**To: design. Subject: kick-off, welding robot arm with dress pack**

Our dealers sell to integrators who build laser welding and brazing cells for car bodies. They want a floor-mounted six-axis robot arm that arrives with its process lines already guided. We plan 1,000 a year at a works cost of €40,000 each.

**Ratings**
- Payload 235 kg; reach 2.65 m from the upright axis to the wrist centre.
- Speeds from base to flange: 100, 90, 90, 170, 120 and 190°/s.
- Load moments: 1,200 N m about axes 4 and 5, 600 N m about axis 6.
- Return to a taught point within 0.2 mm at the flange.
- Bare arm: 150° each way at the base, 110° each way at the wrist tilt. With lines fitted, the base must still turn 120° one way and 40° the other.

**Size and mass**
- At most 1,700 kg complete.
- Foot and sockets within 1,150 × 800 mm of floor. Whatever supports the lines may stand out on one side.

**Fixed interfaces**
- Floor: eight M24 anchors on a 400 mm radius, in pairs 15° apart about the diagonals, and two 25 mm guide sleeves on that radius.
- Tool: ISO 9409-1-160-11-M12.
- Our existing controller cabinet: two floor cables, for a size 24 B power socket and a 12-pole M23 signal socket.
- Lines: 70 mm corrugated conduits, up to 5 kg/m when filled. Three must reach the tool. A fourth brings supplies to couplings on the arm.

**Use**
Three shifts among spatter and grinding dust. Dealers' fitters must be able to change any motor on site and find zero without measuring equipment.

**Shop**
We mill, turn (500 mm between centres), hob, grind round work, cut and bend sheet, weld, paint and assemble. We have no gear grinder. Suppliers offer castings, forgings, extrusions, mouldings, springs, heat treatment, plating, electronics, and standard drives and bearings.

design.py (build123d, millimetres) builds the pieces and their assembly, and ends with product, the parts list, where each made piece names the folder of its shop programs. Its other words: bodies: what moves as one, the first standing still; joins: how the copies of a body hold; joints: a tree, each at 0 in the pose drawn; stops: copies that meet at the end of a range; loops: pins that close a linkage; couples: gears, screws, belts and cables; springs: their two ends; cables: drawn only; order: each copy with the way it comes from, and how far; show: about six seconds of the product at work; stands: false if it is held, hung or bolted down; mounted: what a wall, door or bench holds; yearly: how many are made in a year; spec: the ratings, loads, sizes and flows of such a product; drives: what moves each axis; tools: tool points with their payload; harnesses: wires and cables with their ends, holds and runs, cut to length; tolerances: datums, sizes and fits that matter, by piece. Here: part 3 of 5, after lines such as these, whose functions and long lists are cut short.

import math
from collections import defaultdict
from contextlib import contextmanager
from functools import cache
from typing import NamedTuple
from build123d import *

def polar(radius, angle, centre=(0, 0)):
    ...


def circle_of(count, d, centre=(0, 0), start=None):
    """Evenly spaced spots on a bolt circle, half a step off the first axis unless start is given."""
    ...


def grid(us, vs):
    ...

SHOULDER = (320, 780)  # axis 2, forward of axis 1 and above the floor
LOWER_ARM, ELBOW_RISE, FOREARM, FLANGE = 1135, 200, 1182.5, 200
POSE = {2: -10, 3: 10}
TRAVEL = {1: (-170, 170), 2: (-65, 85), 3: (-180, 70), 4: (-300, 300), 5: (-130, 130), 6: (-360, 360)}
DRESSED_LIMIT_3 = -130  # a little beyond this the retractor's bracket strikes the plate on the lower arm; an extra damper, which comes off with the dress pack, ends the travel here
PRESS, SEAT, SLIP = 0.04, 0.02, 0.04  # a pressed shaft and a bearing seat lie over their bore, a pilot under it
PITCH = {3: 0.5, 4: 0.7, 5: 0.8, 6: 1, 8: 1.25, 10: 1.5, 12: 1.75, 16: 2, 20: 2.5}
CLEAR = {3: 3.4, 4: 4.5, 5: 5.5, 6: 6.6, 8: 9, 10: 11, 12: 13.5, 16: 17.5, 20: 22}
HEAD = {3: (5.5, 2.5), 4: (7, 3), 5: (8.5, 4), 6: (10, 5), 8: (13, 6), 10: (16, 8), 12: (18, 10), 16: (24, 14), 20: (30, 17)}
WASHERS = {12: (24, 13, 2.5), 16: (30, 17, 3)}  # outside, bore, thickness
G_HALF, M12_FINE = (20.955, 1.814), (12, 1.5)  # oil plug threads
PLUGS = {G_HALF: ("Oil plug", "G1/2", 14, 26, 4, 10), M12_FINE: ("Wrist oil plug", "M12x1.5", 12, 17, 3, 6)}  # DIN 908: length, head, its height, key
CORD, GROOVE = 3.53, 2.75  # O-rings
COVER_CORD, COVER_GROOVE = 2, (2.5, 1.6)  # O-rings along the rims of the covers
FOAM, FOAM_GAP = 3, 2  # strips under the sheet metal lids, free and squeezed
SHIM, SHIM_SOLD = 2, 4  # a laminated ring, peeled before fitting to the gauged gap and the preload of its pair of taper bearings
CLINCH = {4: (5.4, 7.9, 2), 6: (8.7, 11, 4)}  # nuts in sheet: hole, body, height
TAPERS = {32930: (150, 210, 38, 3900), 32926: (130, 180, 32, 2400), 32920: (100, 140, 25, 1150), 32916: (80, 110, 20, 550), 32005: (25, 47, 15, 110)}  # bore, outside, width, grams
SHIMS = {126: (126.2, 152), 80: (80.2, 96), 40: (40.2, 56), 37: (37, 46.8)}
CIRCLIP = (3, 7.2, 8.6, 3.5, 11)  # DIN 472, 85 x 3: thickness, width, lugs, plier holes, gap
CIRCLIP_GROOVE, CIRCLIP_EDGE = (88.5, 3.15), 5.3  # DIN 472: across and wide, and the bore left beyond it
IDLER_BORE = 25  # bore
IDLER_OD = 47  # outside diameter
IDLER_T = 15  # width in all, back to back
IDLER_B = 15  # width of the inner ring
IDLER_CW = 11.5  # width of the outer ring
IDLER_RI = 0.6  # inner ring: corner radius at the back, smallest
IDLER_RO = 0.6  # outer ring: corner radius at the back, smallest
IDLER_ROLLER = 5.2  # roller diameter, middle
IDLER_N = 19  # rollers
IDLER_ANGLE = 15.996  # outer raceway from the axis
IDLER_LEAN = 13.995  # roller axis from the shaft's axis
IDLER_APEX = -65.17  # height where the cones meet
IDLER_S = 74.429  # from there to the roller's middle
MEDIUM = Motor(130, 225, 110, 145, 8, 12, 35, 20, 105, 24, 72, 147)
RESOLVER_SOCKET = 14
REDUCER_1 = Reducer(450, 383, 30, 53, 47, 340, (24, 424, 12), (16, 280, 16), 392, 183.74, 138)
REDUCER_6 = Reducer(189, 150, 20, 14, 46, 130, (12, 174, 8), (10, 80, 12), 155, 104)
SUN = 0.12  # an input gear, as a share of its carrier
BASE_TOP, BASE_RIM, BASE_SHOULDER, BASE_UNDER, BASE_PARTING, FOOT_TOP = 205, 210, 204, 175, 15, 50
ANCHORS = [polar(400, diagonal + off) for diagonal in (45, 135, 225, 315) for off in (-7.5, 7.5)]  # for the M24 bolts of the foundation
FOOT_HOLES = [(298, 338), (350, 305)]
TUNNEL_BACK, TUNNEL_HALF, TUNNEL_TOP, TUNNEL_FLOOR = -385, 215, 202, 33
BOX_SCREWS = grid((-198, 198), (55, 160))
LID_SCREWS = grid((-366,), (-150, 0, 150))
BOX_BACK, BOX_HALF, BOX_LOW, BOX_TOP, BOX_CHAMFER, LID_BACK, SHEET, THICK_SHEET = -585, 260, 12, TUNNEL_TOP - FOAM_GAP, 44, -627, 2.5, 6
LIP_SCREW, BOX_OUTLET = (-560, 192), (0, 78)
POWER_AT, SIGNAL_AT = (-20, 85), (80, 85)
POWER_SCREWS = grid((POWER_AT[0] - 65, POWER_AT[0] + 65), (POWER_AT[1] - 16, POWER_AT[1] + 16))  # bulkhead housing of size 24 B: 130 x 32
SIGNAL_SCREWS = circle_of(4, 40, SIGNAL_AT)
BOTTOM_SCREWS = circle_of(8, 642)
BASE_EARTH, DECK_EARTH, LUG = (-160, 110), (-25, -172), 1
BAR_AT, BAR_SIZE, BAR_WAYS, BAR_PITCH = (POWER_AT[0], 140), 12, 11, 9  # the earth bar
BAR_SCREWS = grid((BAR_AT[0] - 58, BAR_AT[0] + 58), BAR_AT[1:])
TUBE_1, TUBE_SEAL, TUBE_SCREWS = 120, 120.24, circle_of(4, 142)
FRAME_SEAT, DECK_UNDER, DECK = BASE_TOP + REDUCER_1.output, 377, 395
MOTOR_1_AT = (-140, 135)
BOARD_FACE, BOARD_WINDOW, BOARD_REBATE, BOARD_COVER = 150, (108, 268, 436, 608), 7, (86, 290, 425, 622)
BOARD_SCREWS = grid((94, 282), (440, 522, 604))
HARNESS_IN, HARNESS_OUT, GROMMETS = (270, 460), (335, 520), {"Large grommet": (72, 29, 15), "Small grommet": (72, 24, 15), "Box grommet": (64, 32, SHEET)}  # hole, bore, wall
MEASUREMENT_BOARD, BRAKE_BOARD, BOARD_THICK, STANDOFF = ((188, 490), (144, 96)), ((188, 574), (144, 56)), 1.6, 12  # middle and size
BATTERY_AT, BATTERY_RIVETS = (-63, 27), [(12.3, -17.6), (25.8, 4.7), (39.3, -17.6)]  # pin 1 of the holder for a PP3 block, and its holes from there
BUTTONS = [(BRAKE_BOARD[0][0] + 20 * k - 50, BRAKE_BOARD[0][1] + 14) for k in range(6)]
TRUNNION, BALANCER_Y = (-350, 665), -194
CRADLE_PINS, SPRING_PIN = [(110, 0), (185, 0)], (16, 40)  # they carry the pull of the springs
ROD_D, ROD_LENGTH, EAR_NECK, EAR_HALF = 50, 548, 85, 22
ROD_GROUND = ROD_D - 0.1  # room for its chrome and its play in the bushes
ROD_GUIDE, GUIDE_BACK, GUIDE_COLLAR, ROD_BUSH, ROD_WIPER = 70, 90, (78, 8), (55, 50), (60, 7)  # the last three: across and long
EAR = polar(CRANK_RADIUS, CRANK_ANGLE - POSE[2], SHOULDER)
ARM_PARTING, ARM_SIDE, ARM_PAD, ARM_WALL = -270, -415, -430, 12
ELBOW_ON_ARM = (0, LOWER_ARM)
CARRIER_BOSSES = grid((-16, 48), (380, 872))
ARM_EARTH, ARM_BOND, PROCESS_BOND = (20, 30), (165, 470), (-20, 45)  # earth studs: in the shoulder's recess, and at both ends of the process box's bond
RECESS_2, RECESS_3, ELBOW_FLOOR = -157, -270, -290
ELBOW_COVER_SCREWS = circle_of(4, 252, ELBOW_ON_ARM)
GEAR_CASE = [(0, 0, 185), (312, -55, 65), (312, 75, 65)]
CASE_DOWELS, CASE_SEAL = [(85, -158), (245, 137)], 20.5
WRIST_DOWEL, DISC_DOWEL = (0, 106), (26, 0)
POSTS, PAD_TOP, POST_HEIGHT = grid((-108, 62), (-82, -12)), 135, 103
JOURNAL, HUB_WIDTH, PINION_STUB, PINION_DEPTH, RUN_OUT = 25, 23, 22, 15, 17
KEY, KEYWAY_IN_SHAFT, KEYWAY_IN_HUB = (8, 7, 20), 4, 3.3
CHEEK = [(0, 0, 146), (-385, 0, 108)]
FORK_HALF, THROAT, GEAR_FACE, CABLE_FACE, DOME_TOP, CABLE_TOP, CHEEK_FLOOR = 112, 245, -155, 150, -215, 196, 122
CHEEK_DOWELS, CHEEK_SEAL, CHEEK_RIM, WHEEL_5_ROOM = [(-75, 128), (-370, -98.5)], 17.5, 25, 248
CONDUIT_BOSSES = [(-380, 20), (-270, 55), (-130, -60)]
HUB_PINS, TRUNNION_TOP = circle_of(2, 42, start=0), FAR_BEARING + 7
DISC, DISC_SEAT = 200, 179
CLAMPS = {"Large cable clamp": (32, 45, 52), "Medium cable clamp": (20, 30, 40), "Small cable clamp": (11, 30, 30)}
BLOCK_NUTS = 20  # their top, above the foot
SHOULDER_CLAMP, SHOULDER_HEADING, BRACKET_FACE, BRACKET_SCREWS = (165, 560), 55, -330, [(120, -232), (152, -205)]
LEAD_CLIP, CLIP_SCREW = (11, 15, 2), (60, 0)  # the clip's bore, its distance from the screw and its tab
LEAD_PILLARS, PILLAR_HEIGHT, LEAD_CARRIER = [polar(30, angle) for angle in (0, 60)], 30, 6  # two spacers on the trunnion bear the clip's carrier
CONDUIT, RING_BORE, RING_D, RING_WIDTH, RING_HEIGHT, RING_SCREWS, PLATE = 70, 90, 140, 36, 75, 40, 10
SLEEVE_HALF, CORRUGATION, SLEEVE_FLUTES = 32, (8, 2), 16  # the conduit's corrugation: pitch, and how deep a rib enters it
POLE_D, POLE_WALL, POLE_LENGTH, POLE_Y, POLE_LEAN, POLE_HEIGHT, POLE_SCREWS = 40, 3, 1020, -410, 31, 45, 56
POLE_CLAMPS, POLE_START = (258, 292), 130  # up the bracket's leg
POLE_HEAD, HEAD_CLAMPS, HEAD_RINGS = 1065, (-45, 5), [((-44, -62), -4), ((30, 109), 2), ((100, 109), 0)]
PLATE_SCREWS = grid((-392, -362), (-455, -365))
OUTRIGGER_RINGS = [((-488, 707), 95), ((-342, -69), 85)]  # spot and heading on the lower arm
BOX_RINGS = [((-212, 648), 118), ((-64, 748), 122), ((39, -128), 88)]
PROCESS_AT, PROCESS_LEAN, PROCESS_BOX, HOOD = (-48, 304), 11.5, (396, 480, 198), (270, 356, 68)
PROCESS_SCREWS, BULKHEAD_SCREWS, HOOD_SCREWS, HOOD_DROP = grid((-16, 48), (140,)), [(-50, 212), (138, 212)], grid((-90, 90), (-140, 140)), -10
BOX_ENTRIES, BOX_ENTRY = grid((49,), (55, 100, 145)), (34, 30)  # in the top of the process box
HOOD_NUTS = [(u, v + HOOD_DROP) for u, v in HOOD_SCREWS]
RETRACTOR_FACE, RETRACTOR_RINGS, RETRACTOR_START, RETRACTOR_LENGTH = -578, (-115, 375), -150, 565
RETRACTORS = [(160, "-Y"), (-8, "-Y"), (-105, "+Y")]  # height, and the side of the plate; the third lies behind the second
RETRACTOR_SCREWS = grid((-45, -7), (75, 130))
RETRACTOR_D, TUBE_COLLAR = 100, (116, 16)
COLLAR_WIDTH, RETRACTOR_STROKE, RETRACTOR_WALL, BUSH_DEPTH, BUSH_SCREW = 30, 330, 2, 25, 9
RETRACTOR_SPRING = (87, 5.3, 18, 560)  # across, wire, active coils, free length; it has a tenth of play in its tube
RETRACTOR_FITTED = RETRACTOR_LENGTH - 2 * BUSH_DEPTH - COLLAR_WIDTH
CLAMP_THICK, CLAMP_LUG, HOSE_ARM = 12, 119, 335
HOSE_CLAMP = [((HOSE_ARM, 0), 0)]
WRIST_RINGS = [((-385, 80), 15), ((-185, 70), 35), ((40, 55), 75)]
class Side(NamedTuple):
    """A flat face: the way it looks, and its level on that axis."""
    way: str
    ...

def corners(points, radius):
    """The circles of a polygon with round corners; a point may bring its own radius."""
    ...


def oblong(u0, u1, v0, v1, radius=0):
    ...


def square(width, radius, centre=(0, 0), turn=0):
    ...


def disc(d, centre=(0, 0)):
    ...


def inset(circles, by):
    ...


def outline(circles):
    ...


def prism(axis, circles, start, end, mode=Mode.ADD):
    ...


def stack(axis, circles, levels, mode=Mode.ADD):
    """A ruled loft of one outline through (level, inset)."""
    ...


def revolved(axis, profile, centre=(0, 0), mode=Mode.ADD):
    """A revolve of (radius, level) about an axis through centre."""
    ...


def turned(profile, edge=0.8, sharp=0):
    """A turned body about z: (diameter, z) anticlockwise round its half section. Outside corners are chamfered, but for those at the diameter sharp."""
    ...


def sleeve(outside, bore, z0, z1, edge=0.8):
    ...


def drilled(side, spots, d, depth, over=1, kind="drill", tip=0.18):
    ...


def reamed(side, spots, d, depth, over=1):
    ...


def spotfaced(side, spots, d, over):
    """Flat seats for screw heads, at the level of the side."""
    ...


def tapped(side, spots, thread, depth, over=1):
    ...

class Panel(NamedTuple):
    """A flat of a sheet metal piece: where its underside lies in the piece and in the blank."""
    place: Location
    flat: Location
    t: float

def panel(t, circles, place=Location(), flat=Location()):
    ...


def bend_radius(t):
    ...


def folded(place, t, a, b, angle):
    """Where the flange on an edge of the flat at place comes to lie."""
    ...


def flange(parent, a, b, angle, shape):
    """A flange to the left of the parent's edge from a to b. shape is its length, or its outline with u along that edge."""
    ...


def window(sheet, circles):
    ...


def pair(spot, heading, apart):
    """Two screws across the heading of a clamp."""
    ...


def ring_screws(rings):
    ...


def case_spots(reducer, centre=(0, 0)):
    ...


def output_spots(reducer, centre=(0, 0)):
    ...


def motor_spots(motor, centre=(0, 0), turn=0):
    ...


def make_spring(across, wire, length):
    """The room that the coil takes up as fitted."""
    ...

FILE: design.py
# ================================================================ sheet metal of the robot
def make_connector_box():
    setback, edge, high = 2 * SHEET * math.tan(math.pi / 8), BOX_HALF - 2 * SHEET, BOX_TOP - BOX_LOW
    with BuildPart() as part:
        back = panel(SHEET, oblong(-edge, edge, BOX_LOW, BOX_TOP), Side("+X", BOX_BACK).at())
        for a, b in (((edge, BOX_TOP), (edge, BOX_LOW)), ((-edge, BOX_LOW), (-edge, BOX_TOP))):
            long, slant = TUNNEL_BACK - BOX_CHAMFER - BOX_BACK - 2 * SHEET - setback, BOX_CHAMFER * math.sqrt(2) - 2 * setback
            side = flange(back, a, b, 90, long)
            corner = flange(side, (0, long), (high, long), 45, slant)
            flange(corner, (0, slant), (high, slant), 45, 29)
        for way in ("-Y", "+Y"):
            drilled(Side(way, 0).up(BOX_HALF), [LIP_SCREW], CLINCH[4][0], SHEET)
        window(back, oblong(POWER_AT[0] - 56, POWER_AT[0] + 56, POWER_AT[1] - 18, POWER_AT[1] + 18, 2))
        window(back, disc(25, SIGNAL_AT))
        drilled(Side("-X", BOX_BACK), POWER_SCREWS + SIGNAL_SCREWS, CLINCH[4][0], SHEET)
        drilled(Side("-X", BOX_BACK), BAR_SCREWS, CLEAR[6], SHEET)
        drilled(Side("+X", TUNNEL_BACK), BOX_SCREWS, 7, SHEET)
    return part.part


BOX_RIM = corners([(BOX_BACK, -BOX_HALF), (TUNNEL_BACK - BOX_CHAMFER, -BOX_HALF), (TUNNEL_BACK, BOX_CHAMFER - BOX_HALF), (TUNNEL_BACK, BOX_HALF - BOX_CHAMFER), (TUNNEL_BACK - BOX_CHAMFER, BOX_HALF), (BOX_BACK, BOX_HALF)], 7)
LIP_SIDES = [Side(way, 0).up(BOX_HALF + CLINCH[4][2] + SHEET) for way in ("-Y", "+Y")]


def make_connector_box_floor():
    """Floor and front wall, welded tight into the box"""
    back, half, knee, wall = BOX_BACK + SHEET, BOX_HALF - SHEET, TUNNEL_BACK - 3 * SHEET, BOX_HALF - BOX_CHAMFER - 4
    shoulder = TUNNEL_BACK - BOX_CHAMFER - SHEET * math.tan(math.pi / 8)
    side = [(back, half, SHEET), (shoulder, half, SHEET), (knee, half + shoulder - knee, 0)]
    with BuildPart() as part:
        floor = panel(SHEET, corners(side + [(x, -y, r) for x, y, r in side[::-1]], 0), Pos(0, 0, BOX_LOW))
        flange(floor, (knee, wall), (knee, -wall), 90, BOX_TOP - BOX_LOW - 2 * SHEET)
        drilled(Side("+X", TUNNEL_BACK - SHEET), BOX_SCREWS, 7, SHEET)
        drilled(Side("+X", TUNNEL_BACK - SHEET), [BOX_OUTLET], GROMMETS["Box grommet"][0], SHEET)
        drilled(Side("+X", TUNNEL_BACK - SHEET), [BASE_EARTH], 40, SHEET)
    return part.part

def make_connector_box_lid():
    edge, front = BOX_HALF + CLINCH[4][2] - SHEET, TUNNEL_BACK - BOX_CHAMFER
    with BuildPart() as part:
        top = panel(SHEET, corners([(LID_BACK, -edge), (front, -edge), (TUNNEL_BACK, -TUNNEL_HALF, 8), (-350, -TUNNEL_HALF, 8), (-350, TUNNEL_HALF, 8), (TUNNEL_BACK, TUNNEL_HALF, 8), (front, edge), (LID_BACK, edge)], 0),
                    Pos(0, 0, TUNNEL_TOP))
        flange(top, (LID_BACK, edge), (front, edge), -90, 13)
        flange(top, (front, -edge), (LID_BACK, -edge), -90, 13)
        drilled(Side("+Z", TUNNEL_TOP + SHEET), LID_SCREWS, CLEAR[6], SHEET)
        for side in LIP_SIDES:
            drilled(side, [LIP_SCREW], CLEAR[4], SHEET)
    return part.part


def board_spots(board):
    (x, z), (width, height) = board
    return grid((x - width / 2 + 5, x, x + width / 2 - 5), (z - height / 2 + 5, z + height / 2 - 5))


def make_board_cover():
    outer = Side("+Y", BOARD_FACE + SHEET)
    with BuildPart() as part:
        panel(SHEET, oblong(*BOARD_COVER, 10), outer.flipped().at())
        drilled(outer, BOARD_SCREWS, CLEAR[6], SHEET)
        drilled(outer, board_spots(MEASUREMENT_BOARD) + board_spots(BRAKE_BOARD), 4.2, SHEET)
        drilled(outer, BUTTONS, 12, SHEET)
    return part.part


def make_button_guard():
    """The buttons lie sunk in its holes, where only a fingertip reaches them"""
    outer, (left, right, _, top) = Side("+Y", BOARD_FACE + SHEET + THICK_SHEET), BOARD_COVER
    with BuildPart() as part:
        panel(THICK_SHEET, oblong(left, right, BUTTONS[0][1] - 18, top, 10), outer.flipped().at())
        drilled(outer, BOARD_SCREWS[2::3], CLEAR[6], THICK_SHEET)
        drilled(outer, BUTTONS, 16, THICK_SHEET)
    return part.part


def bare_board(size, rivets=()):
    with BuildPart() as part:
        prism("Z", oblong(-size[0] / 2, size[0] / 2, -size[1] / 2, size[1] / 2), 0, BOARD_THICK)
        drilled(Side("+Z", BOARD_THICK), board_spots(((0, 0), size)), 3.2, BOARD_THICK)
        if rivets:
            drilled(Side("+Z", BOARD_THICK), rivets, 2.3, BOARD_THICK)
    return part.part


def make_measurement_board():
    return bare_board(MEASUREMENT_BOARD[1], [(BATTERY_AT[0] + u, BATTERY_AT[1] + v) for u, v in BATTERY_RIVETS])


def make_brake_release_board():
    return bare_board(BRAKE_BOARD[1])


def make_harness_bracket():
    (x, z), knee = SHOULDER_CLAMP, THICK_SHEET + bend_radius(THICK_SHEET)
    with BuildPart() as part:
        foot = panel(THICK_SHEET, corners([(x - 62, BRACKET_FACE + knee), (x + 8, BRACKET_FACE + knee), (x + 8, -188, 8), (x - 62, -188, 8)], 0), Pos(0, 0, DECK))
        rise = z - DECK - knee
        flange(foot, (x + 8, BRACKET_FACE + knee), (x - 62, BRACKET_FACE + knee), 90, corners([(0, 0, 0), (70, 0, 0), (70, 40), (42, rise + 42), (-36, rise - 8), (0, 40)], 10))
        drilled(Side("+Z", DECK + THICK_SHEET), BRACKET_SCREWS, CLEAR[8], THICK_SHEET)
        tapped(Side("-Y", BRACKET_FACE), pair(SHOULDER_CLAMP, SHOULDER_HEADING, CLAMPS["Large cable clamp"][2]), 6, THICK_SHEET + 3)
    return part.part


def make_bottom_plate():
    """It closes the base, and the harness's loop slides on it"""
    under = Side("-Z", BASE_PARTING - SHEET)
    with BuildPart() as part:
        panel(SHEET, [(*spot, 7.5) for spot in BOTTOM_SCREWS], under.flipped().at())
        drilled(under, BOTTOM_SCREWS, CLEAR[6], SHEET)
    return part.part


def make_elbow_cover():
    with BuildPart() as part:
        panel(SHEET, disc(272, ELBOW_ON_ARM), Side("-Y", ELBOW_FLOOR).at())
        drilled(Side("-Y", ELBOW_FLOOR - SHEET), ELBOW_COVER_SCREWS, CLEAR[6], SHEET)
    return part.part


# ================================================================ dress pack
POLE_PLATE = Pos(0, 0, FOOT_TOP + PLATE)
POLE_KNEE = ((-535, POLE_Y - 60), (-535, POLE_Y + 60))
POLE_LEG = Side("-Z", 0, folded(POLE_PLATE, PLATE, *POLE_KNEE, 90 - POLE_LEAN))
POLE_TOP = POLE_LEG.up(POLE_HEIGHT).point((60, POLE_HEAD))
REAR_FOOT_HOLES = [(-x, -y) for x, y in FOOT_HOLES]
LEG_CLAMPS = [((60, up), 90) for up in POLE_CLAMPS]
TOP_CLAMPS = [(polar(up, 90 + POLE_LEAN), 90 + POLE_LEAN) for up in HEAD_CLAMPS]


def pole_screws(clamps):
    return [screw for spot, heading in clamps for screw in pair(spot, heading, POLE_SCREWS)]


def make_foot_plate():
    top = Side("+Z", FOOT_TOP + PLATE)
    with BuildPart() as part:
        panel(PLATE, corners([(-317, -218), (-218, -317), (-256, -384), (-266, -486), (-410, -486), (-410, -303)], 6), Pos(0, 0, FOOT_TOP))
        drilled(top, ANCHORS[4:6], 26, PLATE)
        drilled(top, REAR_FOOT_HOLES, CLEAR[10], PLATE)
        tapped(top, PLATE_SCREWS, 8, PLATE + 3)
        window(Panel(Pos(0, 0, FOOT_TOP), Location(), PLATE), [(-305, -375, 5), (-305, -435, 5)])
    return part.part


def make_pole_bracket():
    with BuildPart() as part:
        foot = panel(PLATE, corners([*POLE_KNEE, (-345, POLE_KNEE[1][1], 6), (-345, POLE_KNEE[0][1], 6)], 0), POLE_PLATE)
        flange(foot, *POLE_KNEE, 90 - POLE_LEAN, corners([(0, 0, 0), (120, 0, 0), (120, 40), (102, 312), (18, 312), (0, 40)], 8))
        drilled(Side("+Z", FOOT_TOP + 2 * PLATE), PLATE_SCREWS, CLEAR[8], PLATE)
        drilled(POLE_LEG, pole_screws(LEG_CLAMPS), CLEAR[8], PLATE)
    return part.part


def make_pole_strut():
    on_leg = [POLE_LEG.up(-PLATE).point((60, up)) for up in (235, 175)]
    with BuildPart() as part:
        panel(PLATE, corners([(-478, FOOT_TOP + 2 * PLATE), (-445, FOOT_TOP + 2 * PLATE), (-445, FOOT_TOP + 3 * PLATE), (on_leg[0].X + 5, on_leg[0].Z + 3), *[(p.X, p.Z) for p in on_leg]], 0),
              Side("-Y", POLE_Y + PLATE / 2).at())
    return part.part


def make_tube(d, wall, length):
    with BuildPart() as part:
        prism("Z", disc(d), 0, length)
        prism("Z", disc(d - 2 * wall), 0, length, Mode.SUBTRACT)
    return part.part


def make_pole():
    return make_tube(POLE_D, POLE_WALL, POLE_LENGTH)


def make_pole_head():
    with BuildPart() as part:
        panel(PLATE, corners([(-62, -96), (-20, -96), (68, -36), (46, 76), (114, 76), (114, 142), (14, 142), (8, 42), (-62, -8)], 8), Side("-Y", -POLE_HEIGHT).at())
        drilled(Side("+Y", -POLE_HEIGHT), pole_screws(TOP_CLAMPS) + ring_screws(HEAD_RINGS), CLEAR[8], PLATE)
    return part.part


def make_carrier_plate():
    outer = Side("-Y", ARM_PAD - PLATE)
    shape = [(68, -112), (68, 895), (-36, 895), (-36, 846), (-430, 722), (-526, 728), (-526, 682), (-400, 664), (-36, 690), (-36, -40), (-380, -44), (-380, -94), (-245, -135)]
    with BuildPart() as part:
        plate = panel(PLATE, corners(shape, 8), Side("-Y", ARM_PAD).at())
        window(plate, corners([(-36, 816), (-350, 718), (-36, 724)], 6))
        drilled(outer, CARRIER_BOSSES, CLEAR[12], PLATE)
        drilled(outer, ring_screws(OUTRIGGER_RINGS), CLEAR[8], PLATE)
        tapped(outer, PROCESS_SCREWS, 8, PLATE + 3)
    return part.part


def make_box_plate():
    outer = Side("-Y", ARM_PAD - 2 * PLATE)
    with BuildPart() as part:
        panel(PLATE, corners([(-5, -155), (85, -155), (85, 560), (32, 580), (15, 690), (-35, 795), (-260, 655), (-215, 510), (-150, 100), (-30, -60)], 10), outer.up(-PLATE).at())
        drilled(outer, CARRIER_BOSSES[::2], CLEAR[12], PLATE)
        drilled(outer, ring_screws(BOX_RINGS) + PROCESS_SCREWS, CLEAR[8], PLATE)
        drilled(Side("+Z", 0, PROCESS), BULKHEAD_SCREWS, 18, PLATE)
    return part.part


PROCESS = Side("-Y", ARM_PAD - 2 * PLATE).at(PROCESS_AT, PROCESS_LEAN)
LIP = 22


def lip_spots(size):
    return grid((LIP / 2 + 2 * SHEET - size[0] / 2, size[0] / 2 - LIP / 2 - 2 * SHEET), (30 - size[1] / 2, 0, size[1] / 2 - 30))


def channel(width, half, deep):
    """A floor with two walls, whose lips take the screws of a cover."""
    edge, wall = width / 2 - 2 * SHEET, deep - 4 * SHEET
    floor = panel(SHEET, oblong(-edge, edge, -half, half))
    for way in (1, -1):
        side = flange(floor, (way * edge, way * half), (way * edge, -way * half), 90, wall)
        flange(side, (0, wall), (2 * half, wall), 90, LIP)
    return floor


def cap(width, height, deep):
    """A front with two ends, which closes a channel."""
    edge = height / 2 - 2 * SHEET
    front = panel(SHEET, oblong(-width / 2, width / 2, -edge, edge), Pos(0, 0, deep - SHEET))
    drilled(Side("+Z", deep), lip_spots((width, height)), 7, SHEET)
    return [flange(front, (-way * width / 2, way * edge), (way * width / 2, way * edge), -90, deep - 2 * SHEET - 0.5) for way in (1, -1)]


def make_process_box():
    width, height, deep = PROCESS_BOX
    back = Side("+Y", ARM_PAD - 2 * PLATE, PROCESS.inverse())
    with BuildPart() as part:
        channel(width, height / 2 - 2 * SHEET, deep - SHEET)
        drilled(Side("+Z", deep - SHEET), lip_spots(PROCESS_BOX), CLINCH[6][0], SHEET)
        drilled(back, CARRIER_BOSSES[::2], CLEAR[12], SHEET)
        drilled(back, PROCESS_SCREWS, CLEAR[8], SHEET)
        drilled(Side("-Z", 0), BULKHEAD_SCREWS, CLEAR[8], SHEET)
        drilled(Side("+X", width / 2), [PROCESS_BOND], CLINCH[6][0], SHEET)
    return part.part


def entry_outline(u=0, v=0):
    return oblong(u - BOX_ENTRY[0] / 2, u + BOX_ENTRY[0] / 2, v - BOX_ENTRY[1] / 2, v + BOX_ENTRY[1] / 2, 5)


def make_process_box_cover():
    with BuildPart() as part:
        top, bottom = cap(*PROCESS_BOX)
        window(top, oblong(100, 366, 22, 176, 4))
        for spot in BOX_ENTRIES:
            window(top, entry_outline(*spot))
        window(bottom, disc(CONDUIT + 6, (150, 118)))  # the conduit enters a little aslant
        drilled(Side("+Z", PROCESS_BOX[2]), HOOD_NUTS, CLINCH[6][0], SHEET)
    return part.part


def make_hood():
    with BuildPart() as part:
        channel(HOOD[0], HOOD[1] / 2 - 2 * SHEET, HOOD[2] - SHEET)
        drilled(Side("+Z", HOOD[2] - SHEET), lip_spots(HOOD), CLINCH[6][0], SHEET)
        drilled(Side("-Z", 0), HOOD_SCREWS, CLEAR[6], SHEET)
    return part.part


def make_hood_cover():
    with BuildPart() as part:
        top, _ = cap(*HOOD)
        for along in (25, 50, 125, 155, 185, 215):
            window(top, disc(16, (along, 30)))
    return part.part


def make_bulkhead():
    """The user's lines are coupled through it."""
    v = BULKHEAD_SCREWS[0][1]
    with BuildPart() as part:
        prism("Z", oblong(-70, 170, v - 15, v + 15), SHEET, SHEET + 110)
        drilled(Side("+Y", v + 15), grid(range(-40, 160, 45), (45, 85)), 16, 30)
        tapped(Side("-Z", SHEET), BULKHEAD_SCREWS, 8, 16)
    return part.part


def make_post():
    with BuildPart() as part:
        sleeve(29, 0, 0, POST_HEIGHT)
        drilled(Side("+Z", POST_HEIGHT), [(0, 0)], CLEAR[10], POST_HEIGHT + 1)
    return part.part


def make_retractor_bracket():
    knee, top = RETRACTOR_FACE + 2 * PLATE + bend_radius(PLATE), PAD_TOP + POST_HEIGHT
    with BuildPart() as part:
        plate = panel(PLATE, corners([(-62, knee, 0), (10, knee, 0), (10, knee + 40), (52, -175), (84, -150), (84, 8), (-140, 8), (-140, -135), (-50, -135), (-30, -180), (-62, knee + 40)], 8), Pos(0, 0, top))
        flange(plate, (10, knee), (-62, knee), -90, 172)
        drilled(Side("+Z", top + PLATE), POSTS, CLEAR[10], PLATE)
        drilled(Side("-Y", RETRACTOR_FACE + PLATE), RETRACTOR_SCREWS, CLEAR[8], PLATE)
    return part.part


def retractor_rings(way):
    return [((x, z), 0) for z, side in RETRACTORS if side == way for x in RETRACTOR_RINGS]


def make_retractor_plate():
    (rear, front), face = RETRACTOR_RINGS, Side("-Y", RETRACTOR_FACE)
    lower = [(rear - 22, -137), (rear + 22, -137), (rear + 22, -50), (front - 22, -50), (front - 22, -137), (front + 22, -137)]
    upper = [(front + 22, 197), (front - 22, 197), (front - 22, 155), (rear + 22, 155), (rear + 22, 197), (rear - 22, 197)]
    with BuildPart() as part:
        panel(PLATE, corners(lower + upper, 6), face.up(-PLATE).at())
        drilled(face, ring_screws(retractor_rings("-Y") + retractor_rings("+Y")), CLEAR[8], PLATE)
        tapped(face, RETRACTOR_SCREWS, 8, PLATE + 3)
    return part.part


def make_retractor_tube():
    with BuildPart() as part:
        add(make_tube(RETRACTOR_D, RETRACTOR_WALL, RETRACTOR_LENGTH))
        drilled(Side("+X", RETRACTOR_D / 2), [(0, BUSH_SCREW), (0, RETRACTOR_LENGTH - BUSH_SCREW)], CLEAR[6], 4)
    return part.part


def make_retractor_bush():
    """Stop ring at the rear of a tube, spring abutment at its front."""
    bore, spigot, rim = CONDUIT + 1, RETRACTOR_D - 2 * RETRACTOR_WALL - 0.4, RETRACTOR_D + 8
    with BuildPart() as part:
        turned([(bore, -14), (rim, -14), (rim, 0), (spigot, 0), (spigot, BUSH_DEPTH), (bore, BUSH_DEPTH)], 0.5)
        tapped(Side("+X", RETRACTOR_D / 2 - RETRACTOR_WALL), [(0, BUSH_SCREW)], 6, 16)
    return part.part


def make_retractor_spring():
    return make_spring(*RETRACTOR_SPRING[:2], RETRACTOR_FITTED)


def make_lead_carrier():
    """It turns with axis 5, and holds motor 6's leads at the radius of their coil"""
    under = Side("+Y", TRUNNION_TOP + PILLAR_HEIGHT)
    with BuildPart() as part:
        panel(LEAD_CARRIER, [(*spot, 10) for spot in (LEAD_PILLARS[0], CLIP_SCREW, LEAD_PILLARS[1])], under.up(LEAD_CARRIER).flipped().at())
        drilled(under.up(LEAD_CARRIER), LEAD_PILLARS, CLEAR[6], LEAD_CARRIER)
        tapped(under.up(LEAD_CARRIER), [CLIP_SCREW], 6, LEAD_CARRIER + 2)
    return part.part


def make_wrist_plate():
    outer = Side("+Y", CABLE_TOP + PLATE)
    with BuildPart() as part:
        panel(PLATE, corners([(-420, 0), (-140, -85), (85, 20), (75, 88), (-100, 80), (-200, 115), (-420, 120)], 12), outer.flipped().at())
        drilled(outer, CONDUIT_BOSSES + ring_screws(WRIST_RINGS), CLEAR[8], PLATE)
    return part.part


def flange_clamp_half(arm):
    """Two halves are drawn shut round the tool disc; one has an arm for the tool's hoses."""
    r, gap, lug = DISC / 2, 1, 16
    half = [(*polar(r + 1, math.degrees(math.acos((gap + 1) / (r + 1)))), 1), (gap + 2, CLAMP_LUG + 8, 2), (lug - 2, CLAMP_LUG + 8, 2), (lug + 3, r + 11.6, -3), (0, 0, r + 10)]
    if arm:
        half += [(r + 16, 18, -6), (HOSE_ARM - 30, 22, -10), (HOSE_ARM - 12, 39, 6), (HOSE_ARM + 12, 39, 6)]
    lower = [(u, -v, radius) for u, v, radius in half]
    with BuildPart() as part:
        panel(CLAMP_THICK, lower + half[-1 if arm else -2::-1] + [(0, 0, -r)])
        if arm:
            drilled(Side("+Z", CLAMP_THICK), pole_screws(HOSE_CLAMP), CLEAR[8], CLAMP_THICK)
        for spot in grid((CLAMP_LUG, -CLAMP_LUG), (CLAMP_THICK / 2,)):
            tapped(Side("+X", lug), [spot], 6, 18) if arm else drilled(Side("+X", lug), [spot], CLEAR[6], 16)
    return part.part


def make_flange_clamp():
    return flange_clamp_half(False)


def make_flange_clamp_arm():
    return flange_clamp_half(True)


# ================================================================ bought units
def make_round(*profile):
    """A bought round part, from (diameter, z)."""
    with BuildPart() as part:
        revolved("Z", [(d / 2, z) for d, z in profile])
    return part.part


def make_ring(outside, bore, z0, z1):
    return make_round((bore, z0), (outside, z0), (outside, z1), (bore, z1))


def hexagon(across):
    return corners(circle_of(6, across / math.cos(math.pi / 6)), 0)


def socket_head(d, length, head, high, key):
    with BuildPart() as part:
        add(make_round((0, -length), (d - 1.2, -length), (d, 0.6 - length), (d, 0), (head, 0), (head, 0.9 * high), (0.88 * head, high), (0, high)))
        prism("Z", hexagon(key), high - 0.55 * d, high, Mode.SUBTRACT)
    return part.part


def make_screw(d, length):
    return socket_head(d, length, HEAD[d][0], d, HEAD[d][1])


def make_headless_screw(d, length):
    with BuildPart() as part:
        add(make_round((0, -length), (d - 1.2, -length), (d, 0.6 - length), (d, 0), (0, 0)))
        prism("Z", hexagon(d / 2), -d / 2, 0, Mode.SUBTRACT)
    return part.part


def make_circlip():
    """As it lies sprung into its groove; it narrows toward its lugs."""
    (thick, wide, lug, hole, gap), r = CIRCLIP, CIRCLIP_GROOVE[0] / 2
    with BuildPart() as part:
        with BuildSketch():
            Circle(r)
            with Locations((0, -0.2 * wide)):
                Circle(r - 0.8 * wide, mode=Mode.SUBTRACT)
            with Locations((0, -r)):
                Rectangle(gap + 4 * hole, 2 * lug)
            Circle(r, mode=Mode.INTERSECT)
            Rectangle(gap, 2 * r, align=(Align.CENTER, Align.MAX), mode=Mode.SUBTRACT)
            with Locations(pair((0, lug - hole - r), 90, gap + 2 * hole)):
                Circle(hole / 2, mode=Mode.SUBTRACT)
        extrude(amount=thick)
    return part.part


def make_pin(d, z0, z1, edge):
    return make_round((0, z0), (d - 2 * edge, z0), (d, z0 + edge), (d, z1 - edge), (d - 2 * edge, z1), (0, z1))


def make_diamond_pin():
    with BuildPart() as part:
        add(make_round((0, 0), (6.4, 0), (8.03, 0.8), (8.03, 10.5), (7.98, 10.5), (7.98, 19.2), (6.4, 20), (0, 20)))  # shank r6, head f7
        for way in (1, -1):
            prism("Z", corners([(way * x, y) for x, y in ((0.4, -4.6), (5, -4.6), (5, 4.6), (0.4, 4.6), (3, 0))], 0), 10.5, 20, Mode.SUBTRACT)
    return part.part


def make_earth_stud():
    return socket_head(6, 10, 11, 4, 4)


def make_tube_plug():
    ribs = POLE_D - 2 * POLE_WALL + 0.15
    return make_round((0, 0), (ribs - 4, 0), (ribs - 4, -12), (ribs - 2, -12), (ribs, -10), (ribs, 0), (POLE_D, 0), (POLE_D - 1, 3), (0, 3))


def make_key():
    with BuildPart() as part:
        prism("X", [(0, way * (KEY[2] - KEY[0]) / 2, KEY[0] / 2) for way in (1, -1)], 0, KEY[1])
    return part.part


def make_o_ring(bore):
    with BuildPart() as part:
        Torus((bore + CORD) / 2, CORD / 2)
    return part.part


def cover_seal(circles):
    """An O-ring as it lies in the groove of a cover, which squeezes it by a fifth."""
    path = outline(circles).outer_wire()
    with BuildPart() as part:
        with BuildSketch(Plane(path @ 0, (0, 0, 1), path % 0)) as cord:
            Circle(COVER_CORD / 2)
        sweep(cord.sketch, path)
    return part.part


def make_gear_cover_seal():
    return cover_seal(inset(GEAR_CASE, CASE_SEAL))


def make_wrist_cover_seal():
    return cover_seal(inset(CHEEK, CHEEK_SEAL))


def make_foam_strip(circles):
    with BuildPart() as part:
        prism("Z", inset(circles, 0.5), 0, FOAM)
        prism("Z", inset(circles, 6.5), 0, FOAM, Mode.SUBTRACT)
    return part.part


def make_rod_wiper():
    outside, width = ROD_WIPER
    return make_round((ROD_D + 4, 0), (outside, 0), (outside, width), (ROD_D + 4, width), (ROD_GROUND, width + 3), (ROD_GROUND, width + 1), (ROD_D + 4, 2))


def make_clinch_nut(d):
    hole, body, high = CLINCH[d]
    return make_round((d, -0.9), (hole, -0.9), (hole, 0), (body, 0), (body, high), (d, high))


def make_spring_pin():
    d, length = SPRING_PIN
    with BuildPart() as part:
        add(make_round((d - 6, 0), (d - 1.2, 0), (d, 2), (d, length - 2), (d - 1.2, length), (d - 6, length)))
        prism("Z", oblong(0, d, -0.75, 0.75), 0, length, Mode.SUBTRACT)
    return part.part


def make_plug(thread):
    return socket_head(thread[0], *PLUGS[thread][2:])


def make_button_cap():
    """A lip holds it in the sheet; its middle stands 0.3 clear of the switch."""
    return make_round((0, 0.3 - SHEET), (8, 0.3 - SHEET), (8, -1.5 - SHEET), (11, -1.5 - SHEET), (13.2, -SHEET), (12, -SHEET), (12, 0), (15, 0), (13, 2), (0, 3))


def groove(bore, z0, z1):
    r = (bore + CORD) / 2
    revolved("Z", [(r - 2.3, z0), (r + 2.3, z0), (r + 2.3, z1), (r - 2.3, z1)], mode=Mode.SUBTRACT)


def make_shaft_seal(bore, outside, width):
    return make_round((bore, 0), (bore + 5, 0), (bore + 5, width - 2), (outside - 4, width - 2), (outside - 4, 0), (outside, 0), (outside, width), (bore + 2, width), (bore, 2))


def make_taper_cup(bore, outside, width):
    """Its back lies on z = 0."""
    wall = outside - bore
    return make_round((outside - 0.36 * wall, 0), (outside - 1.2, 0), (outside, 0.6), (outside, 0.78 * width), (outside - 0.14 * wall, 0.78 * width))


def make_taper_cone(bore, outside, width):
    """With its rollers; its back lies at z = width."""
    wall = outside - bore
    return make_round((bore, 0.078 * width), (outside - 0.338 * wall - 0.06, 0.078 * width), (outside - 0.14 * wall - 0.06, 0.78 * width), (bore + 0.45 * wall, width), (bore + 1.2, width), (bore, width - 0.6))


def make_idler_outer_ring():
    slope = math.tan(math.radians(IDLER_ANGLE))
    with BuildPart() as ring:
        Cylinder(IDLER_OD / 2, IDLER_CW, align=(Align.CENTER, Align.CENTER, Align.MIN))
        fillet(ring.edges().filter_by(GeomType.CIRCLE).sort_by(Axis.Z)[0], IDLER_RO)
        Cone(0.04 - IDLER_APEX * slope, 0.04 + (IDLER_CW - IDLER_APEX) * slope, IDLER_CW, align=(Align.CENTER, Align.CENTER, Align.MIN), mode=Mode.SUBTRACT)
    return ring.part


def make_idler_inner_ring():
    half = math.radians(IDLER_ANGLE - IDLER_LEAN)  # the roller's own taper
    slope = math.tan(math.radians(IDLER_LEAN) - half)
    long = 0.68 * IDLER_B
    low, high = IDLER_T - 0.87 * IDLER_B, IDLER_T - 0.19 * IDLER_B  # the raceway lies between two ribs
    r_low, r_high = (low - IDLER_APEX) * slope + 0.05, (high - IDLER_APEX) * slope + 0.05
    cage = (IDLER_BORE + IDLER_OD) / 4 + 0.2 * IDLER_ROLLER
    flare = 0.41 * IDLER_B * math.tan(math.radians(IDLER_LEAN))
    with BuildPart() as ring:
        with Locations((0, 0, (low + high) / 2)):
            Cone(cage - flare, cage + flare, 0.82 * IDLER_B)
            Cone(cage - flare - 0.12 * IDLER_ROLLER, cage + flare - 0.12 * IDLER_ROLLER, 0.82 * IDLER_B, mode=Mode.SUBTRACT)
        with Locations(*[Rot(0, 0, 360 * k / IDLER_N) * Pos(0, 0, IDLER_APEX) * Rot(0, IDLER_LEAN, 0) * Pos(0, 0, IDLER_S) for k in range(IDLER_N)]):
            Cone((IDLER_S - long / 2) * math.tan(half), (IDLER_S + long / 2) * math.tan(half), long)
        with BuildSketch(Plane.XZ):
            Polygon((IDLER_BORE / 2, IDLER_T - IDLER_B), (r_low + 0.12 * IDLER_ROLLER, IDLER_T - IDLER_B), (r_low + 0.12 * IDLER_ROLLER, low), (r_low, low), (r_high, high),
                    (r_high + 0.35 * IDLER_ROLLER, high), (r_high + 0.35 * IDLER_ROLLER, IDLER_T), (IDLER_BORE / 2, IDLER_T), align=None)
        revolve(axis=Axis.Z)
        fillet(ring.edges().filter_by(GeomType.CIRCLE).group_by(Axis.Z)[-1].sort_by(SortBy.RADIUS)[0], IDLER_RI)
    return ring.part


def make_bearing_ring(bore, outside, width, outer):
    """A ring of a ball or spherical roller bearing; the inner one carries the rolling row."""
    pitch, row, play = (bore + outside) / 2, 0.2 * (outside - bore), 0 if outer else 0.04
    race = [(pitch - 2 * play, 0), (pitch - 2 * play, width / 4 + play), (pitch + row - 2 * play, width / 4 + play)]
    race += [(d, width - z) for d, z in race[::-1]]
    d, way = (outside, -1.2) if outer else (bore, 1.2)
    return make_round(*race, (d + way, width), (d, width - 0.6), (d, 0.6), (d + way, 0))


def make_motor_housing(motor):
    s, length = motor.square, motor.length
    cut = (motor.circle - HEAD[motor.screw][0] - 6) / math.sqrt(2) - s / 2 + 1
    body = corners([(u, v) for a, b in ((1, 0), (0, 1), (-1, 0), (0, -1)) for c in (-cut, cut) for u, v in [(a * (s / 2 - 1) - b * c, b * (s / 2 - 1) + a * c)]], 8)
    notch = (motor.circle - HEAD[motor.screw][0] - 10) / 2 / math.sqrt(2)  # a key passes to the flange's screws
    box = corners([(a * u - b * v, b * u + a * v) for a, b in ((1, 0), (0, 1), (-1, 0), (0, -1)) for u, v in ((s / 2 - 1, notch - 3), (notch, notch), (notch - 3, s / 2 - 1))], 5)
    with BuildPart() as part:
        prism("Z", square(s, 0.15 * s), -motor.flange, 0)
        prism("Z", inset(body, 2), 12 - length, -motor.flange)
        prism("Z", body, -0.68 * length, -0.14 * length)
        prism("Z", box, 13 - length, -0.75 * length)  # connection box
        stack("Z", box, [(2 - length, 2), (4 - length, 0), (12 - length, 0)])  # its lid
        for spot in grid((s / 2 - 10, 10 - s / 2), (notch - 12, 12 - notch)):
            prism("Z", disc(8, spot), -length, 2 - length)
        revolved("Z", [(0, 0), ((motor.pilot - SLIP) / 2, 0), ((motor.pilot - SLIP) / 2, 3.5), (motor.pilot / 2 - 0.5, 4), (0, 4)])
        prism("X", disc(motor.socket_d, (0, -motor.socket_at)), 0.45 * s, motor.socket_out)
        if motor.resolver_at:
            prism("X", disc(RESOLVER_SOCKET, (0, -motor.resolver_at)), 0.45 * s, motor.socket_out)
        prism("Z", disc(0.88 * s), -0.66 * length, -0.11 * length, Mode.SUBTRACT)
        prism("Z", disc(0.8 * s), 6 - length, -0.7 * length, Mode.SUBTRACT)
        prism("Z", disc(motor.shaft + 0.08), -0.7 * length, 4, Mode.SUBTRACT)
        groove(motor.pilot + 5, -GROOVE, 0)
        drilled(Side("+Z", 0), motor_spots(motor), CLEAR[motor.screw], motor.flange)
    return part.part


def make_motor_stator(motor):
    rows = [(0.58, -0.6), (0.64, -0.6), (0.64, -0.645), (0.82, -0.645), (0.82, -0.6), (0.88, -0.6), (0.88, -0.17), (0.82, -0.17), (0.82, -0.125), (0.64, -0.125), (0.64, -0.17), (0.58, -0.17)]
    return make_round(*[(d * motor.square, z * motor.length) for d, z in rows])


def make_motor_brake(motor):
    rows = [(0.4, -0.85), (0.8, -0.85), (0.8, -0.7), (0.4, -0.7), (0.4, -0.728), (0.7, -0.728), (0.7, -0.752), (0.4, -0.752)]
    return make_round(*[(d * motor.square, z * motor.length) for d, z in rows])


def make_motor_resolver(motor):
    return make_ring(0.5 * motor.square, 0.3 * motor.square, -0.94 * motor.length, -0.85 * motor.length)


def shaft_key(motor, mode):
    prism("Z", oblong(0, motor.shaft * 0.6, -motor.shaft / 7, motor.shaft / 7), 8, motor.shaft_out, mode)


def make_motor_rotor(motor):
    s, length = motor.square, motor.length
    with BuildPart() as part:
        prism("Z", disc(motor.shaft), -0.95 * length, motor.shaft_out)
        prism("Z", disc(motor.shaft + 10), 0.05 - 0.66 * length, -0.11 * length - 0.05)
        prism("Z", disc(0.57 * s), -0.6 * length, -0.17 * length)  # magnets
        prism("Z", disc(0.66 * s), -0.75 * length, -0.73 * length)  # brake disc
        prism("Z", disc(0.29 * s), -0.93 * length, -0.87 * length)  # resolver rotor
        if motor is MEDIUM:
            prism("Z", disc(PINION_STUB), -PINION_DEPTH, motor.shaft_out, Mode.SUBTRACT)
        else:
            shaft_key(motor, Mode.ADD)
    return part.part


def make_reducer_case(reducer):
    pilot, bore, top = reducer.pilot - 2 * SLIP, reducer.carrier + 0.08, reducer.output - 8
    guide = min(reducer.back - 2, 20)
    with BuildPart() as part:
        add(make_round((bore, -reducer.back), (pilot - 12, -reducer.back), (pilot - 12, -guide), (pilot - 2, -guide), (pilot, 1 - guide), (pilot, 0), (reducer.outside, 0), (reducer.outside, reducer.flange),
                       (pilot, reducer.flange), (pilot, top - 2), (pilot - 4, top), (bore, top), (bore, top - 8), (bore + 6, top - 8), (bore + 6, 6 - reducer.back), (bore, 6 - reducer.back)))
        groove(reducer.case_seal, 0, GROOVE)
        drilled(Side("+Z", reducer.flange), case_spots(reducer), CLEAR[reducer.case_screws[2]], reducer.flange)
    return part.part


def spur_plane(reducer):
    """Where the spur gears of the crankshafts lie."""
    return -reducer.back - 14, -reducer.back - 2


def make_reducer_carrier(reducer):
    """The cycloid discs and main bearings are drawn in one with it, and its spur gears without teeth"""
    d, top, thread = reducer.carrier, reducer.output - 16.05, reducer.output_screws[2]
    sun, reach = (reducer.hollow or SUN * d) / 2 + 0.3, 0.45 * d
    with BuildPart() as part:
        add(make_round((reducer.hollow, -reducer.back), (d, -reducer.back), (d, 6.05 - reducer.back), (d + 6, 6.05 - reducer.back), (d + 6, top), (d - 2 * SLIP, top),
                       (d - 2 * SLIP, reducer.output - 1), (d - 2, reducer.output), (reducer.hollow, reducer.output)))
        for crank in circle_of(3, sun + reach):
            prism("Z", disc(0.1 * d, crank), spur_plane(reducer)[1], -reducer.back)
            prism("Z", disc(reach - sun, crank), *spur_plane(reducer))
        if reducer.hollow:
            prism("Z", disc(reducer.hollow + 10), -30, -10, Mode.SUBTRACT)  # race of the centre gear
        groove(reducer.output_seal, reducer.output - GROOVE, reducer.output)
        drilled(Side("+Z", reducer.output), output_spots(reducer), thread, 2 * thread)
        if reducer is REDUCER_6:
            reamed(Side("+Z", reducer.output), [DISC_DOWEL], 8, 14)
    return part.part


def make_centre_gear():
    low, bore, hub = spur_plane(REDUCER_1)[0], TUBE_1 + 4, REDUCER_1.hollow - 0.08
    across = 2 * math.hypot(*MOTOR_1_AT) - SUN * REDUCER_1.carrier - 0.6
    return make_round((bore, low - 18), (across, low - 18), (across, low - 0.05), (hub, low - 0.05), (hub, -29.95), (hub + 10, -29.95), (hub + 10, -10.05), (bore, -10.05))


def make_input_gear(motor, reducer, reach):
    """z runs from the motor's flange."""
    with BuildPart() as part:
        add(make_round((motor.shaft, 8), (1.5 * motor.shaft, 8), (1.5 * motor.shaft, motor.shaft_out + 3), (SUN * reducer.carrier, motor.shaft_out + 3), (SUN * reducer.carrier, reach), (0, reach),
                       (0, motor.shaft_out), (motor.shaft, motor.shaft_out)))
        shaft_key(motor, Mode.SUBTRACT)
    return part.part


def make_cable_clamp(bore, height, apart, nuts=False):
    """A block with flared mouths, two holes through it with or without nuts, and a threaded insert in its foot. Its two halves are drawn as one"""
    with BuildPart() as part:
        prism("X", oblong(-apart / 2 - 7, apart / 2 + 7, 0, clamp_top(bore, height), 2), -14, 14)
        revolved("X", [(0, -14), (bore / 2 + 3, -14), (bore / 2, -8), (bore / 2, 8), (bore / 2 + 3, 14), (0, 14)], (0, height), Mode.SUBTRACT)
        spotfaced(Side("+Z", BLOCK_NUTS if nuts else -1), pair((0, 0), 0, apart), CLEAR[6], 2 * height)
        if nuts:
            drilled(Side("-Z", 0), pair((0, 0), 0, apart), 6, BLOCK_NUTS + 1)
        drilled(Side("-Z", 0), [(0, 0)], 8, 17)
    return part.part


def clamp_top(bore, height):
    return 5 * math.ceil((height + bore / 2 + 4) / 5)


def make_pipe_clamp():
    """Its two halves and the screws that draw them shut are drawn as one"""
    with BuildPart() as part:
        prism("X", [(-35, 2, 2), (35, 2, 2), (8, POLE_HEIGHT, 29), (-8, POLE_HEIGHT, 29)], -15, 15)
        prism("X", disc(POLE_D, (0, POLE_HEIGHT)), -15, 15, Mode.SUBTRACT)
        drilled(Side("-Z", 0), pair((0, 0), 0, POLE_SCREWS), 8, 17)
    return part.part

def make_ring_clamp(bore):
    """Two ribbed halves on a foot, with a hinge at one side and a screwed latch at the other, drawn as one"""
    half, r, centre = RING_WIDTH / 2, RING_D / 2 - 4, (0, RING_HEIGHT)
    with BuildPart() as part:
        revolved("X", [(0, -half), (r - 8, -half), (r, 5 - half), (r, -4), (r - 4, -4), (r - 4, 4), (r, 4), (r, half - 5), (r - 8, half), (0, half)], centre)
        prism("X", oblong(-32, 32, 0, 28, 3), 1 - half, half - 1)
        prism("X", disc(22, (-r - 3, RING_HEIGHT)), 3 - half, half - 3)
        prism("X", oblong(r - 8, r + 14, RING_HEIGHT - 15, RING_HEIGHT + 15, 4), -11, 11)
        prism("Z", disc(12, (0, r + 6)), RING_HEIGHT - 21, RING_HEIGHT + 23)
        prism("X", disc(bore, centre), -half, half, Mode.SUBTRACT)
        drilled(Side("-Z", 0), pair((0, 0), 0, RING_SCREWS), 8, 17)
    return part.part


def conduit_ribs(middle, count):
    """The bore of a split piece whose ribs lie in the conduit's corrugation."""
    pitch, deep = CORRUGATION
    return [(d, middle + pitch * (k - (count - 1) / 2) + z) for k in range(count) for d, z in ((CONDUIT, -1.5), (CONDUIT - 2 * deep, -1), (CONDUIT - 2 * deep, 1), (CONDUIT, 1.5))]


def sleeve_section(bore, mouth):
    half = [(bore, 20), (mouth, SLEEVE_HALF), (96, SLEEVE_HALF), (102, SLEEVE_HALF - 4), (102, RING_WIDTH / 2), (RING_BORE, RING_WIDTH / 2)]
    return half + [(d, -z) for d, z in half[::-1]]


def make_conduit_sleeve():
    """The conduit slides through it."""
    return make_round(*sleeve_section(CONDUIT + 1, CONDUIT + 10))


def make_end_sleeve():
    """Its ring shuts it on a conduit's end, which five ribs then hold. Its two halves are drawn as one"""
    with BuildPart() as part:
        add(make_round(*sleeve_section(CONDUIT, CONDUIT + 6), *conduit_ribs(0, 5)))
        for way in ("+Z", "-Z"):
            spotfaced(Side(way, 0).up(RING_WIDTH / 2 + 4), circle_of(SLEEVE_FLUTES, 100), 10, SLEEVE_HALF)
    return part.part


def make_conduit_collar():
    """Its ribs grip the conduit; its sleeve guides the spring, and ends the stroke on the front bush."""
    across, wire = RETRACTOR_SPRING[:2]
    rim, guide, end = RETRACTOR_D - 2 * RETRACTOR_WALL - 1.5, across - 2 * wire - 2.5, COLLAR_WIDTH + RETRACTOR_FITTED - RETRACTOR_STROKE
    return make_round((CONDUIT, 0), (rim, 0), (rim, COLLAR_WIDTH), (guide, COLLAR_WIDTH), (guide, end), (CONDUIT, end), *conduit_ribs(COLLAR_WIDTH / 2, 3)[::-1])


def make_power_socket():
    with BuildPart() as part:
        prism("Z", oblong(-70, 70, -22, 22, 4), 0, 5)
        prism("Z", oblong(-60, 60, -21.5, 21.5, 4), 5, 29)
        prism("Z", oblong(-52, 52, -17, 17, 2), -14, 0)
        prism("Z", oblong(-55.5, 55.5, -17, 17, 2), 14, 29, Mode.SUBTRACT)
        drilled(Side("+Z", 5), [(u - POWER_AT[0], v - POWER_AT[1]) for u, v in POWER_SCREWS], CLEAR[4], 5)
    return part.part


def make_earth_bar():
    """Its terminal screws are drawn in one with it"""
    half, ways = BAR_SIZE / 2, [BAR_PITCH * (k - (BAR_WAYS - 1) / 2) for k in range(BAR_WAYS)]
    with BuildPart() as part:
        prism("Z", oblong(-66, 66, -half, half), 0, BAR_SIZE)
        for u in ways:
            prism("Y", disc(7, (u, half)), half, half + 5)
        spotfaced(Side("+Z", 1), grid(ways, (0,)), 5.5, BAR_SIZE)
        drilled(Side("-Z", 0), [(u - BAR_AT[0], 0) for u, _ in BAR_SCREWS], 6, BAR_SIZE)
    return part.part


def make_lead_clip():
    """It stands on its tab, with the screw on z."""
    bore, apart, tab = LEAD_CLIP
    eye = (apart, bore / 2 + tab)
    with BuildPart() as part:
        prism("Y", disc(bore + 2 * tab, eye), -6, 6)
        prism("Z", oblong(-6, apart, -6, 6, 2), 0, tab)
        prism("Y", disc(bore, eye), -6, 6, Mode.SUBTRACT)
        drilled(Side("+Z", tab), [(0, 0)], 6.4, tab)
    return part.part


def make_signal_socket():
    with BuildPart() as part:
        prism("Z", square(38, 4), 0, 5)
        prism("Z", disc(24), -14, 26)
        prism("Z", disc(19), 12, 26, Mode.SUBTRACT)
        drilled(Side("+Z", 5), [(u - SIGNAL_AT[0], v - SIGNAL_AT[1]) for u, v in SIGNAL_SCREWS], CLEAR[4], 5)
    return part.part


def make_entry_plug():
    """A blind grommet, pierced when a line is drawn in."""
    with BuildPart() as part:
        stack("Z", entry_outline(), [(0, -3), (4, -3), (9, 3)])
        prism("Z", entry_outline(), -SHEET, 0)
        stack("Z", entry_outline(), [(-SHEET, -1), (-SHEET - 3, 1)])
        prism("Z", inset(entry_outline(), 4), -SHEET - 3, 7, Mode.SUBTRACT)
    return part.part


def make_grommet(d, bore, wall):
    """Its lips hold it in the wall, and its bore grips the harness."""
    return make_round((bore, 1 - wall), (bore + 6, -wall - 4), (d - 2, -wall - 4), (d + 4, -wall), (d, -wall), (d, 0), (d + 12, 0), (d + 10, 4), (bore + 6, 4), (bore, -1))


WORLD = Location()
LOWER = Pos(SHOULDER[0], 0, SHOULDER[1]) * Rot(0, POSE[2], 0)
UPPER = LOWER * Pos(0, 0, LOWER_ARM) * Rot(0, POSE[3], 0) * Pos(0, 0, ELBOW_RISE)
WRIST = UPPER * Pos(FOREARM, 0, 0)
BALANCER = Pos(TRUNNION[0], BALANCER_Y, TRUNNION[1]) * Rot(0, -math.degrees(math.atan2(EAR[1] - TRUNNION[1], EAR[0] - TRUNNION[0])), 0)


def point(frame, x=0, y=0, z=0):
    return list((frame * Pos(x, y, z)).position)


def way_of(frame, x=0, y=0, z=0):
    return list((Vector(point(frame, x, y, z)) - frame.position).normalized())


# ================================================================ assembly, step by step
PIECES, PLACES, BODIES = {}, defaultdict(list), defaultdict(list, base=[])
JOINS, JOINTS, COUPLES, COILS, STOPS, HOLDS, MOTORS = [], [], [], [], [], {}, {}
ORDER = [[]]


def made(material, finish, *names):
    for name in names:
        PIECES[name] = {"folder": name.lower().replace(" ", "_"), "material": material, "finish": finish}


def bought(name, what, material, finish, grams, threads=()):
    PIECES[name] = {"bought": what, "material": material, "finish": finish, "grams": round(grams, 1), **({"threads": list(threads)} if threads else {})}
    return name


def threads_at(spots, thread, z0, z1, male=False):
    d, pitch = thread if isinstance(thread, tuple) else (thread, PITCH[thread])
    return [{"male": male, "d": d, "pitch": pitch, "from": [*spot, z0], "to": [*spot, z1]} for spot in spots]


def copy(name, body, place):
    PLACES[name].append(place)
    BODIES[body].append(f"{name}-{len(PLACES[name])}")
    return BODIES[body][-1]


def step(copies, way, travel):
    ORDER[-1].append({"put": list(copies), "from": list(way), "travel": travel} if ORDER[-1] else {"put": list(copies)})
    return copies


def fit(name, body, place, way=None, travel=80, joined=None, by="press"):
    """One copy in a step of its own; it comes along its own z unless a way is given."""
    name, = step([copy(name, body, place)], way or way_of(place, z=1), travel)
    if joined:
        JOINS.append([name, joined, by])
    return name


@contextmanager
def aside(name, way, travel):
    """What is fitted within is built on the bench, and goes in as one."""
    ORDER.append([])
    yield
    steps = ORDER.pop()
    ORDER[-1] += [{"group": name, "steps": steps}, {"put": ["@" + name], "from": list(way), "travel": travel}]


def led_in(*moves):
    """The last step takes several moves, given from its place outward."""
    ORDER[-1][-1] = {"put": ORDER[-1][-1]["put"], "path": [list(move) for move in moves]}


def screws(d, length, body, side, spots, travel=0, sealed=False):
    """Class 12.9. Thread lock holds those too short to keep their preload by stretch, and seals those whose holes open into oil."""
    name = f"Screw M{d}x{length}" + " with thread lock" * (sealed or length < 3 * d)
    PIECES[name] = {"bought": f"ISO4762 M{d}x{length}", "finish": "blackened steel"}
    return step([copy(name, body, side.at(spot)) for spot in spots], side.normal, travel or length + 2)


def washers(d, body, side, spots):
    """Hardened to 300 HV. Gives the side that the heads bear on."""
    PIECES[f"Washer M{d}"] = {"bought": f"ISO7089 M{d}", "finish": "zinc steel"}
    step([copy(f"Washer M{d}", body, side.at(spot)) for spot in spots], side.normal, 20)
    return side.up(WASHERS[d][2])


def joint(name, on, moves, frame, axis, kind="hinge", **more):
    JOINTS.append({"name": name, "type": kind, "on": on, "moves": moves, "at": point(frame), "axis": list(axis), **more})


def robot_axis(number, on, moves, frame, axis):
    low, high = TRAVEL[number]
    low = max(low, DRESSED_LIMIT_3) if number == 3 else low
    joint(f"axis {number}", on, moves, frame, axis, range=[low - POSE.get(number, 0), high - POSE.get(number, 0)])


def o_ring(bore, body, face):
    """In a groove of the face at this place."""
    PIECES[f"O ring {bore:.0f}"] = {"bought": f"ORING {bore:g}x{CORD}", "material": "rubber NBR"}
    fit(f"O ring {bore:.0f}", body, face * Pos(0, 0, CORD / 2 - GROOVE), travel=120)


def shaft_seal(size, body, place, housing, way=None):
    """Its rubber jacket lies 0.3 over the bore, and is drawn as fitted"""
    bore, outside, width = size
    name = bought(f"Shaft seal {bore}", f"rotary shaft seal {bore} x {outside} x {width}, type AS, nbr", "rubber NBR", "black rubber", bore * width / 14)
    fit(name, body, place, way, joined=housing)


def taper_ring(code, ring):
    bore, outside, width, grams = TAPERS[code]
    return bought(f"Bearing {code} {ring} ring", f"taper roller bearing {code}, {bore} x {outside} x {width}", "bearing steel 100Cr6", "ground steel", (0.35 if ring == "outer" else 0.65) * grams)


def taper_bearing(code, place, fixed, moving, housing):
    """The cup is pressed into its housing; the cone is returned, to be joined to its shaft."""
    cup, cone = step([copy(taper_ring(code, "outer"), fixed, place), copy(taper_ring(code, "inner"), moving, place)], way_of(place, z=1), 120)
    JOINS.append([cup, housing, "press"])
    return cone


def idler_cup(body, seat, spot, housing):
    fit(taper_ring(32005, "outer"), body, seat.up(-IDLER_T).at(spot), joined=housing)


def idler_cone(body, seat, spot, shaft):
    """It goes onto its journal warm."""
    fit(taper_ring(32005, "inner"), body, seat.up(-IDLER_T).at(spot), -seat.normal, 30, shaft)


def pressed(shaft, *rings):
    JOINS.extend([ring, shaft, "press"] for ring in rings)


def oil_plug(body, side, spot, thread=G_HALF):
    """The gear cases are filled with oil through these, once they are closed."""
    name, size, length = PLUGS[thread][:3]
    bought(name, f"magnetic screw plug DIN908 {size} with seal", "steel", "blackened steel", 0.008 * thread[0] ** 2 * length, threads_at([(0, 0)], thread, 0, -length, True))
    fit(name, body, side.at(spot), travel=20)


def shim(size, body, place, way=None, travel=60):
    bore, outside = SHIMS[size]
    fit(bought(f"Shim {size}", f"laminated shim ring {bore} x {outside} x {SHIM_SOLD}, peeled to fit", "steel", "steel", 0.006 * SHIM * (outside ** 2 - bore ** 2)), body, place, way, travel)


def clinch_nuts(d, body, side, spots, sheet, along=0):
    """Those under the lips of a channel are brought in along it."""
    PIECES[f"Clinch nut M{d}"] = {"bought": f"CLINCH M{d}"}
    pressed(sheet, *step([copy(f"Clinch nut M{d}", body, side.at(spot)) for spot in spots], side.normal, 10))
    if along:
        led_in(side.normal * 10, side.point((0, along)) - side.point())


def wrist_cover_seal(face):
    name = bought("Wrist cover seal", f"O-ring 460 x {COVER_CORD}, nbr", "rubber NBR", "black rubber", 6)
    fit(name, "forearm", face.up(COVER_CORD / 2 - COVER_GROOVE[1]).at(), travel=20)


def foam_strip(name, body, place, lid):
    fit(bought(name, f"self-adhesive closed-cell EPDM foam gasket 6 x {FOAM}", "foam", "black rubber", 4), body, place, travel=10, joined=lid, by="glue")


def diamond_pin(body, side, spot, pilot, housing):
    """It clocks what a pilot or a round pin locates."""
    turn = math.degrees(math.atan2(spot[1] - pilot[1], spot[0] - pilot[0]))
    fit(bought("Diamond pin", "diamond locating pin 8 x 20, hardened", "steel", "ground steel", 7), body, side.up(-11).at(spot, turn), travel=25, joined=housing)


def dowels(body, side, spots, housing):
    PIECES["Dowel pin"] = {"bought": "ISO2338 8x20"}
    fit("Dowel pin", body, side.up(-11).at(spots[0]), travel=25, joined=housing)
    diamond_pin(body, side, spots[1], spots[0], housing)


def spring_pins(body, side, spots, housing):
    """They are 16.5 across when free, and drawn as fitted"""
    for spot in spots:
        fit(bought("Spring pin", "slotted spring pin ISO 8752 16 x 40", "spring steel", "blackened steel", 36), body, side.up(-SPRING_PIN[1] / 2).at(spot, 90), travel=45, joined=housing)
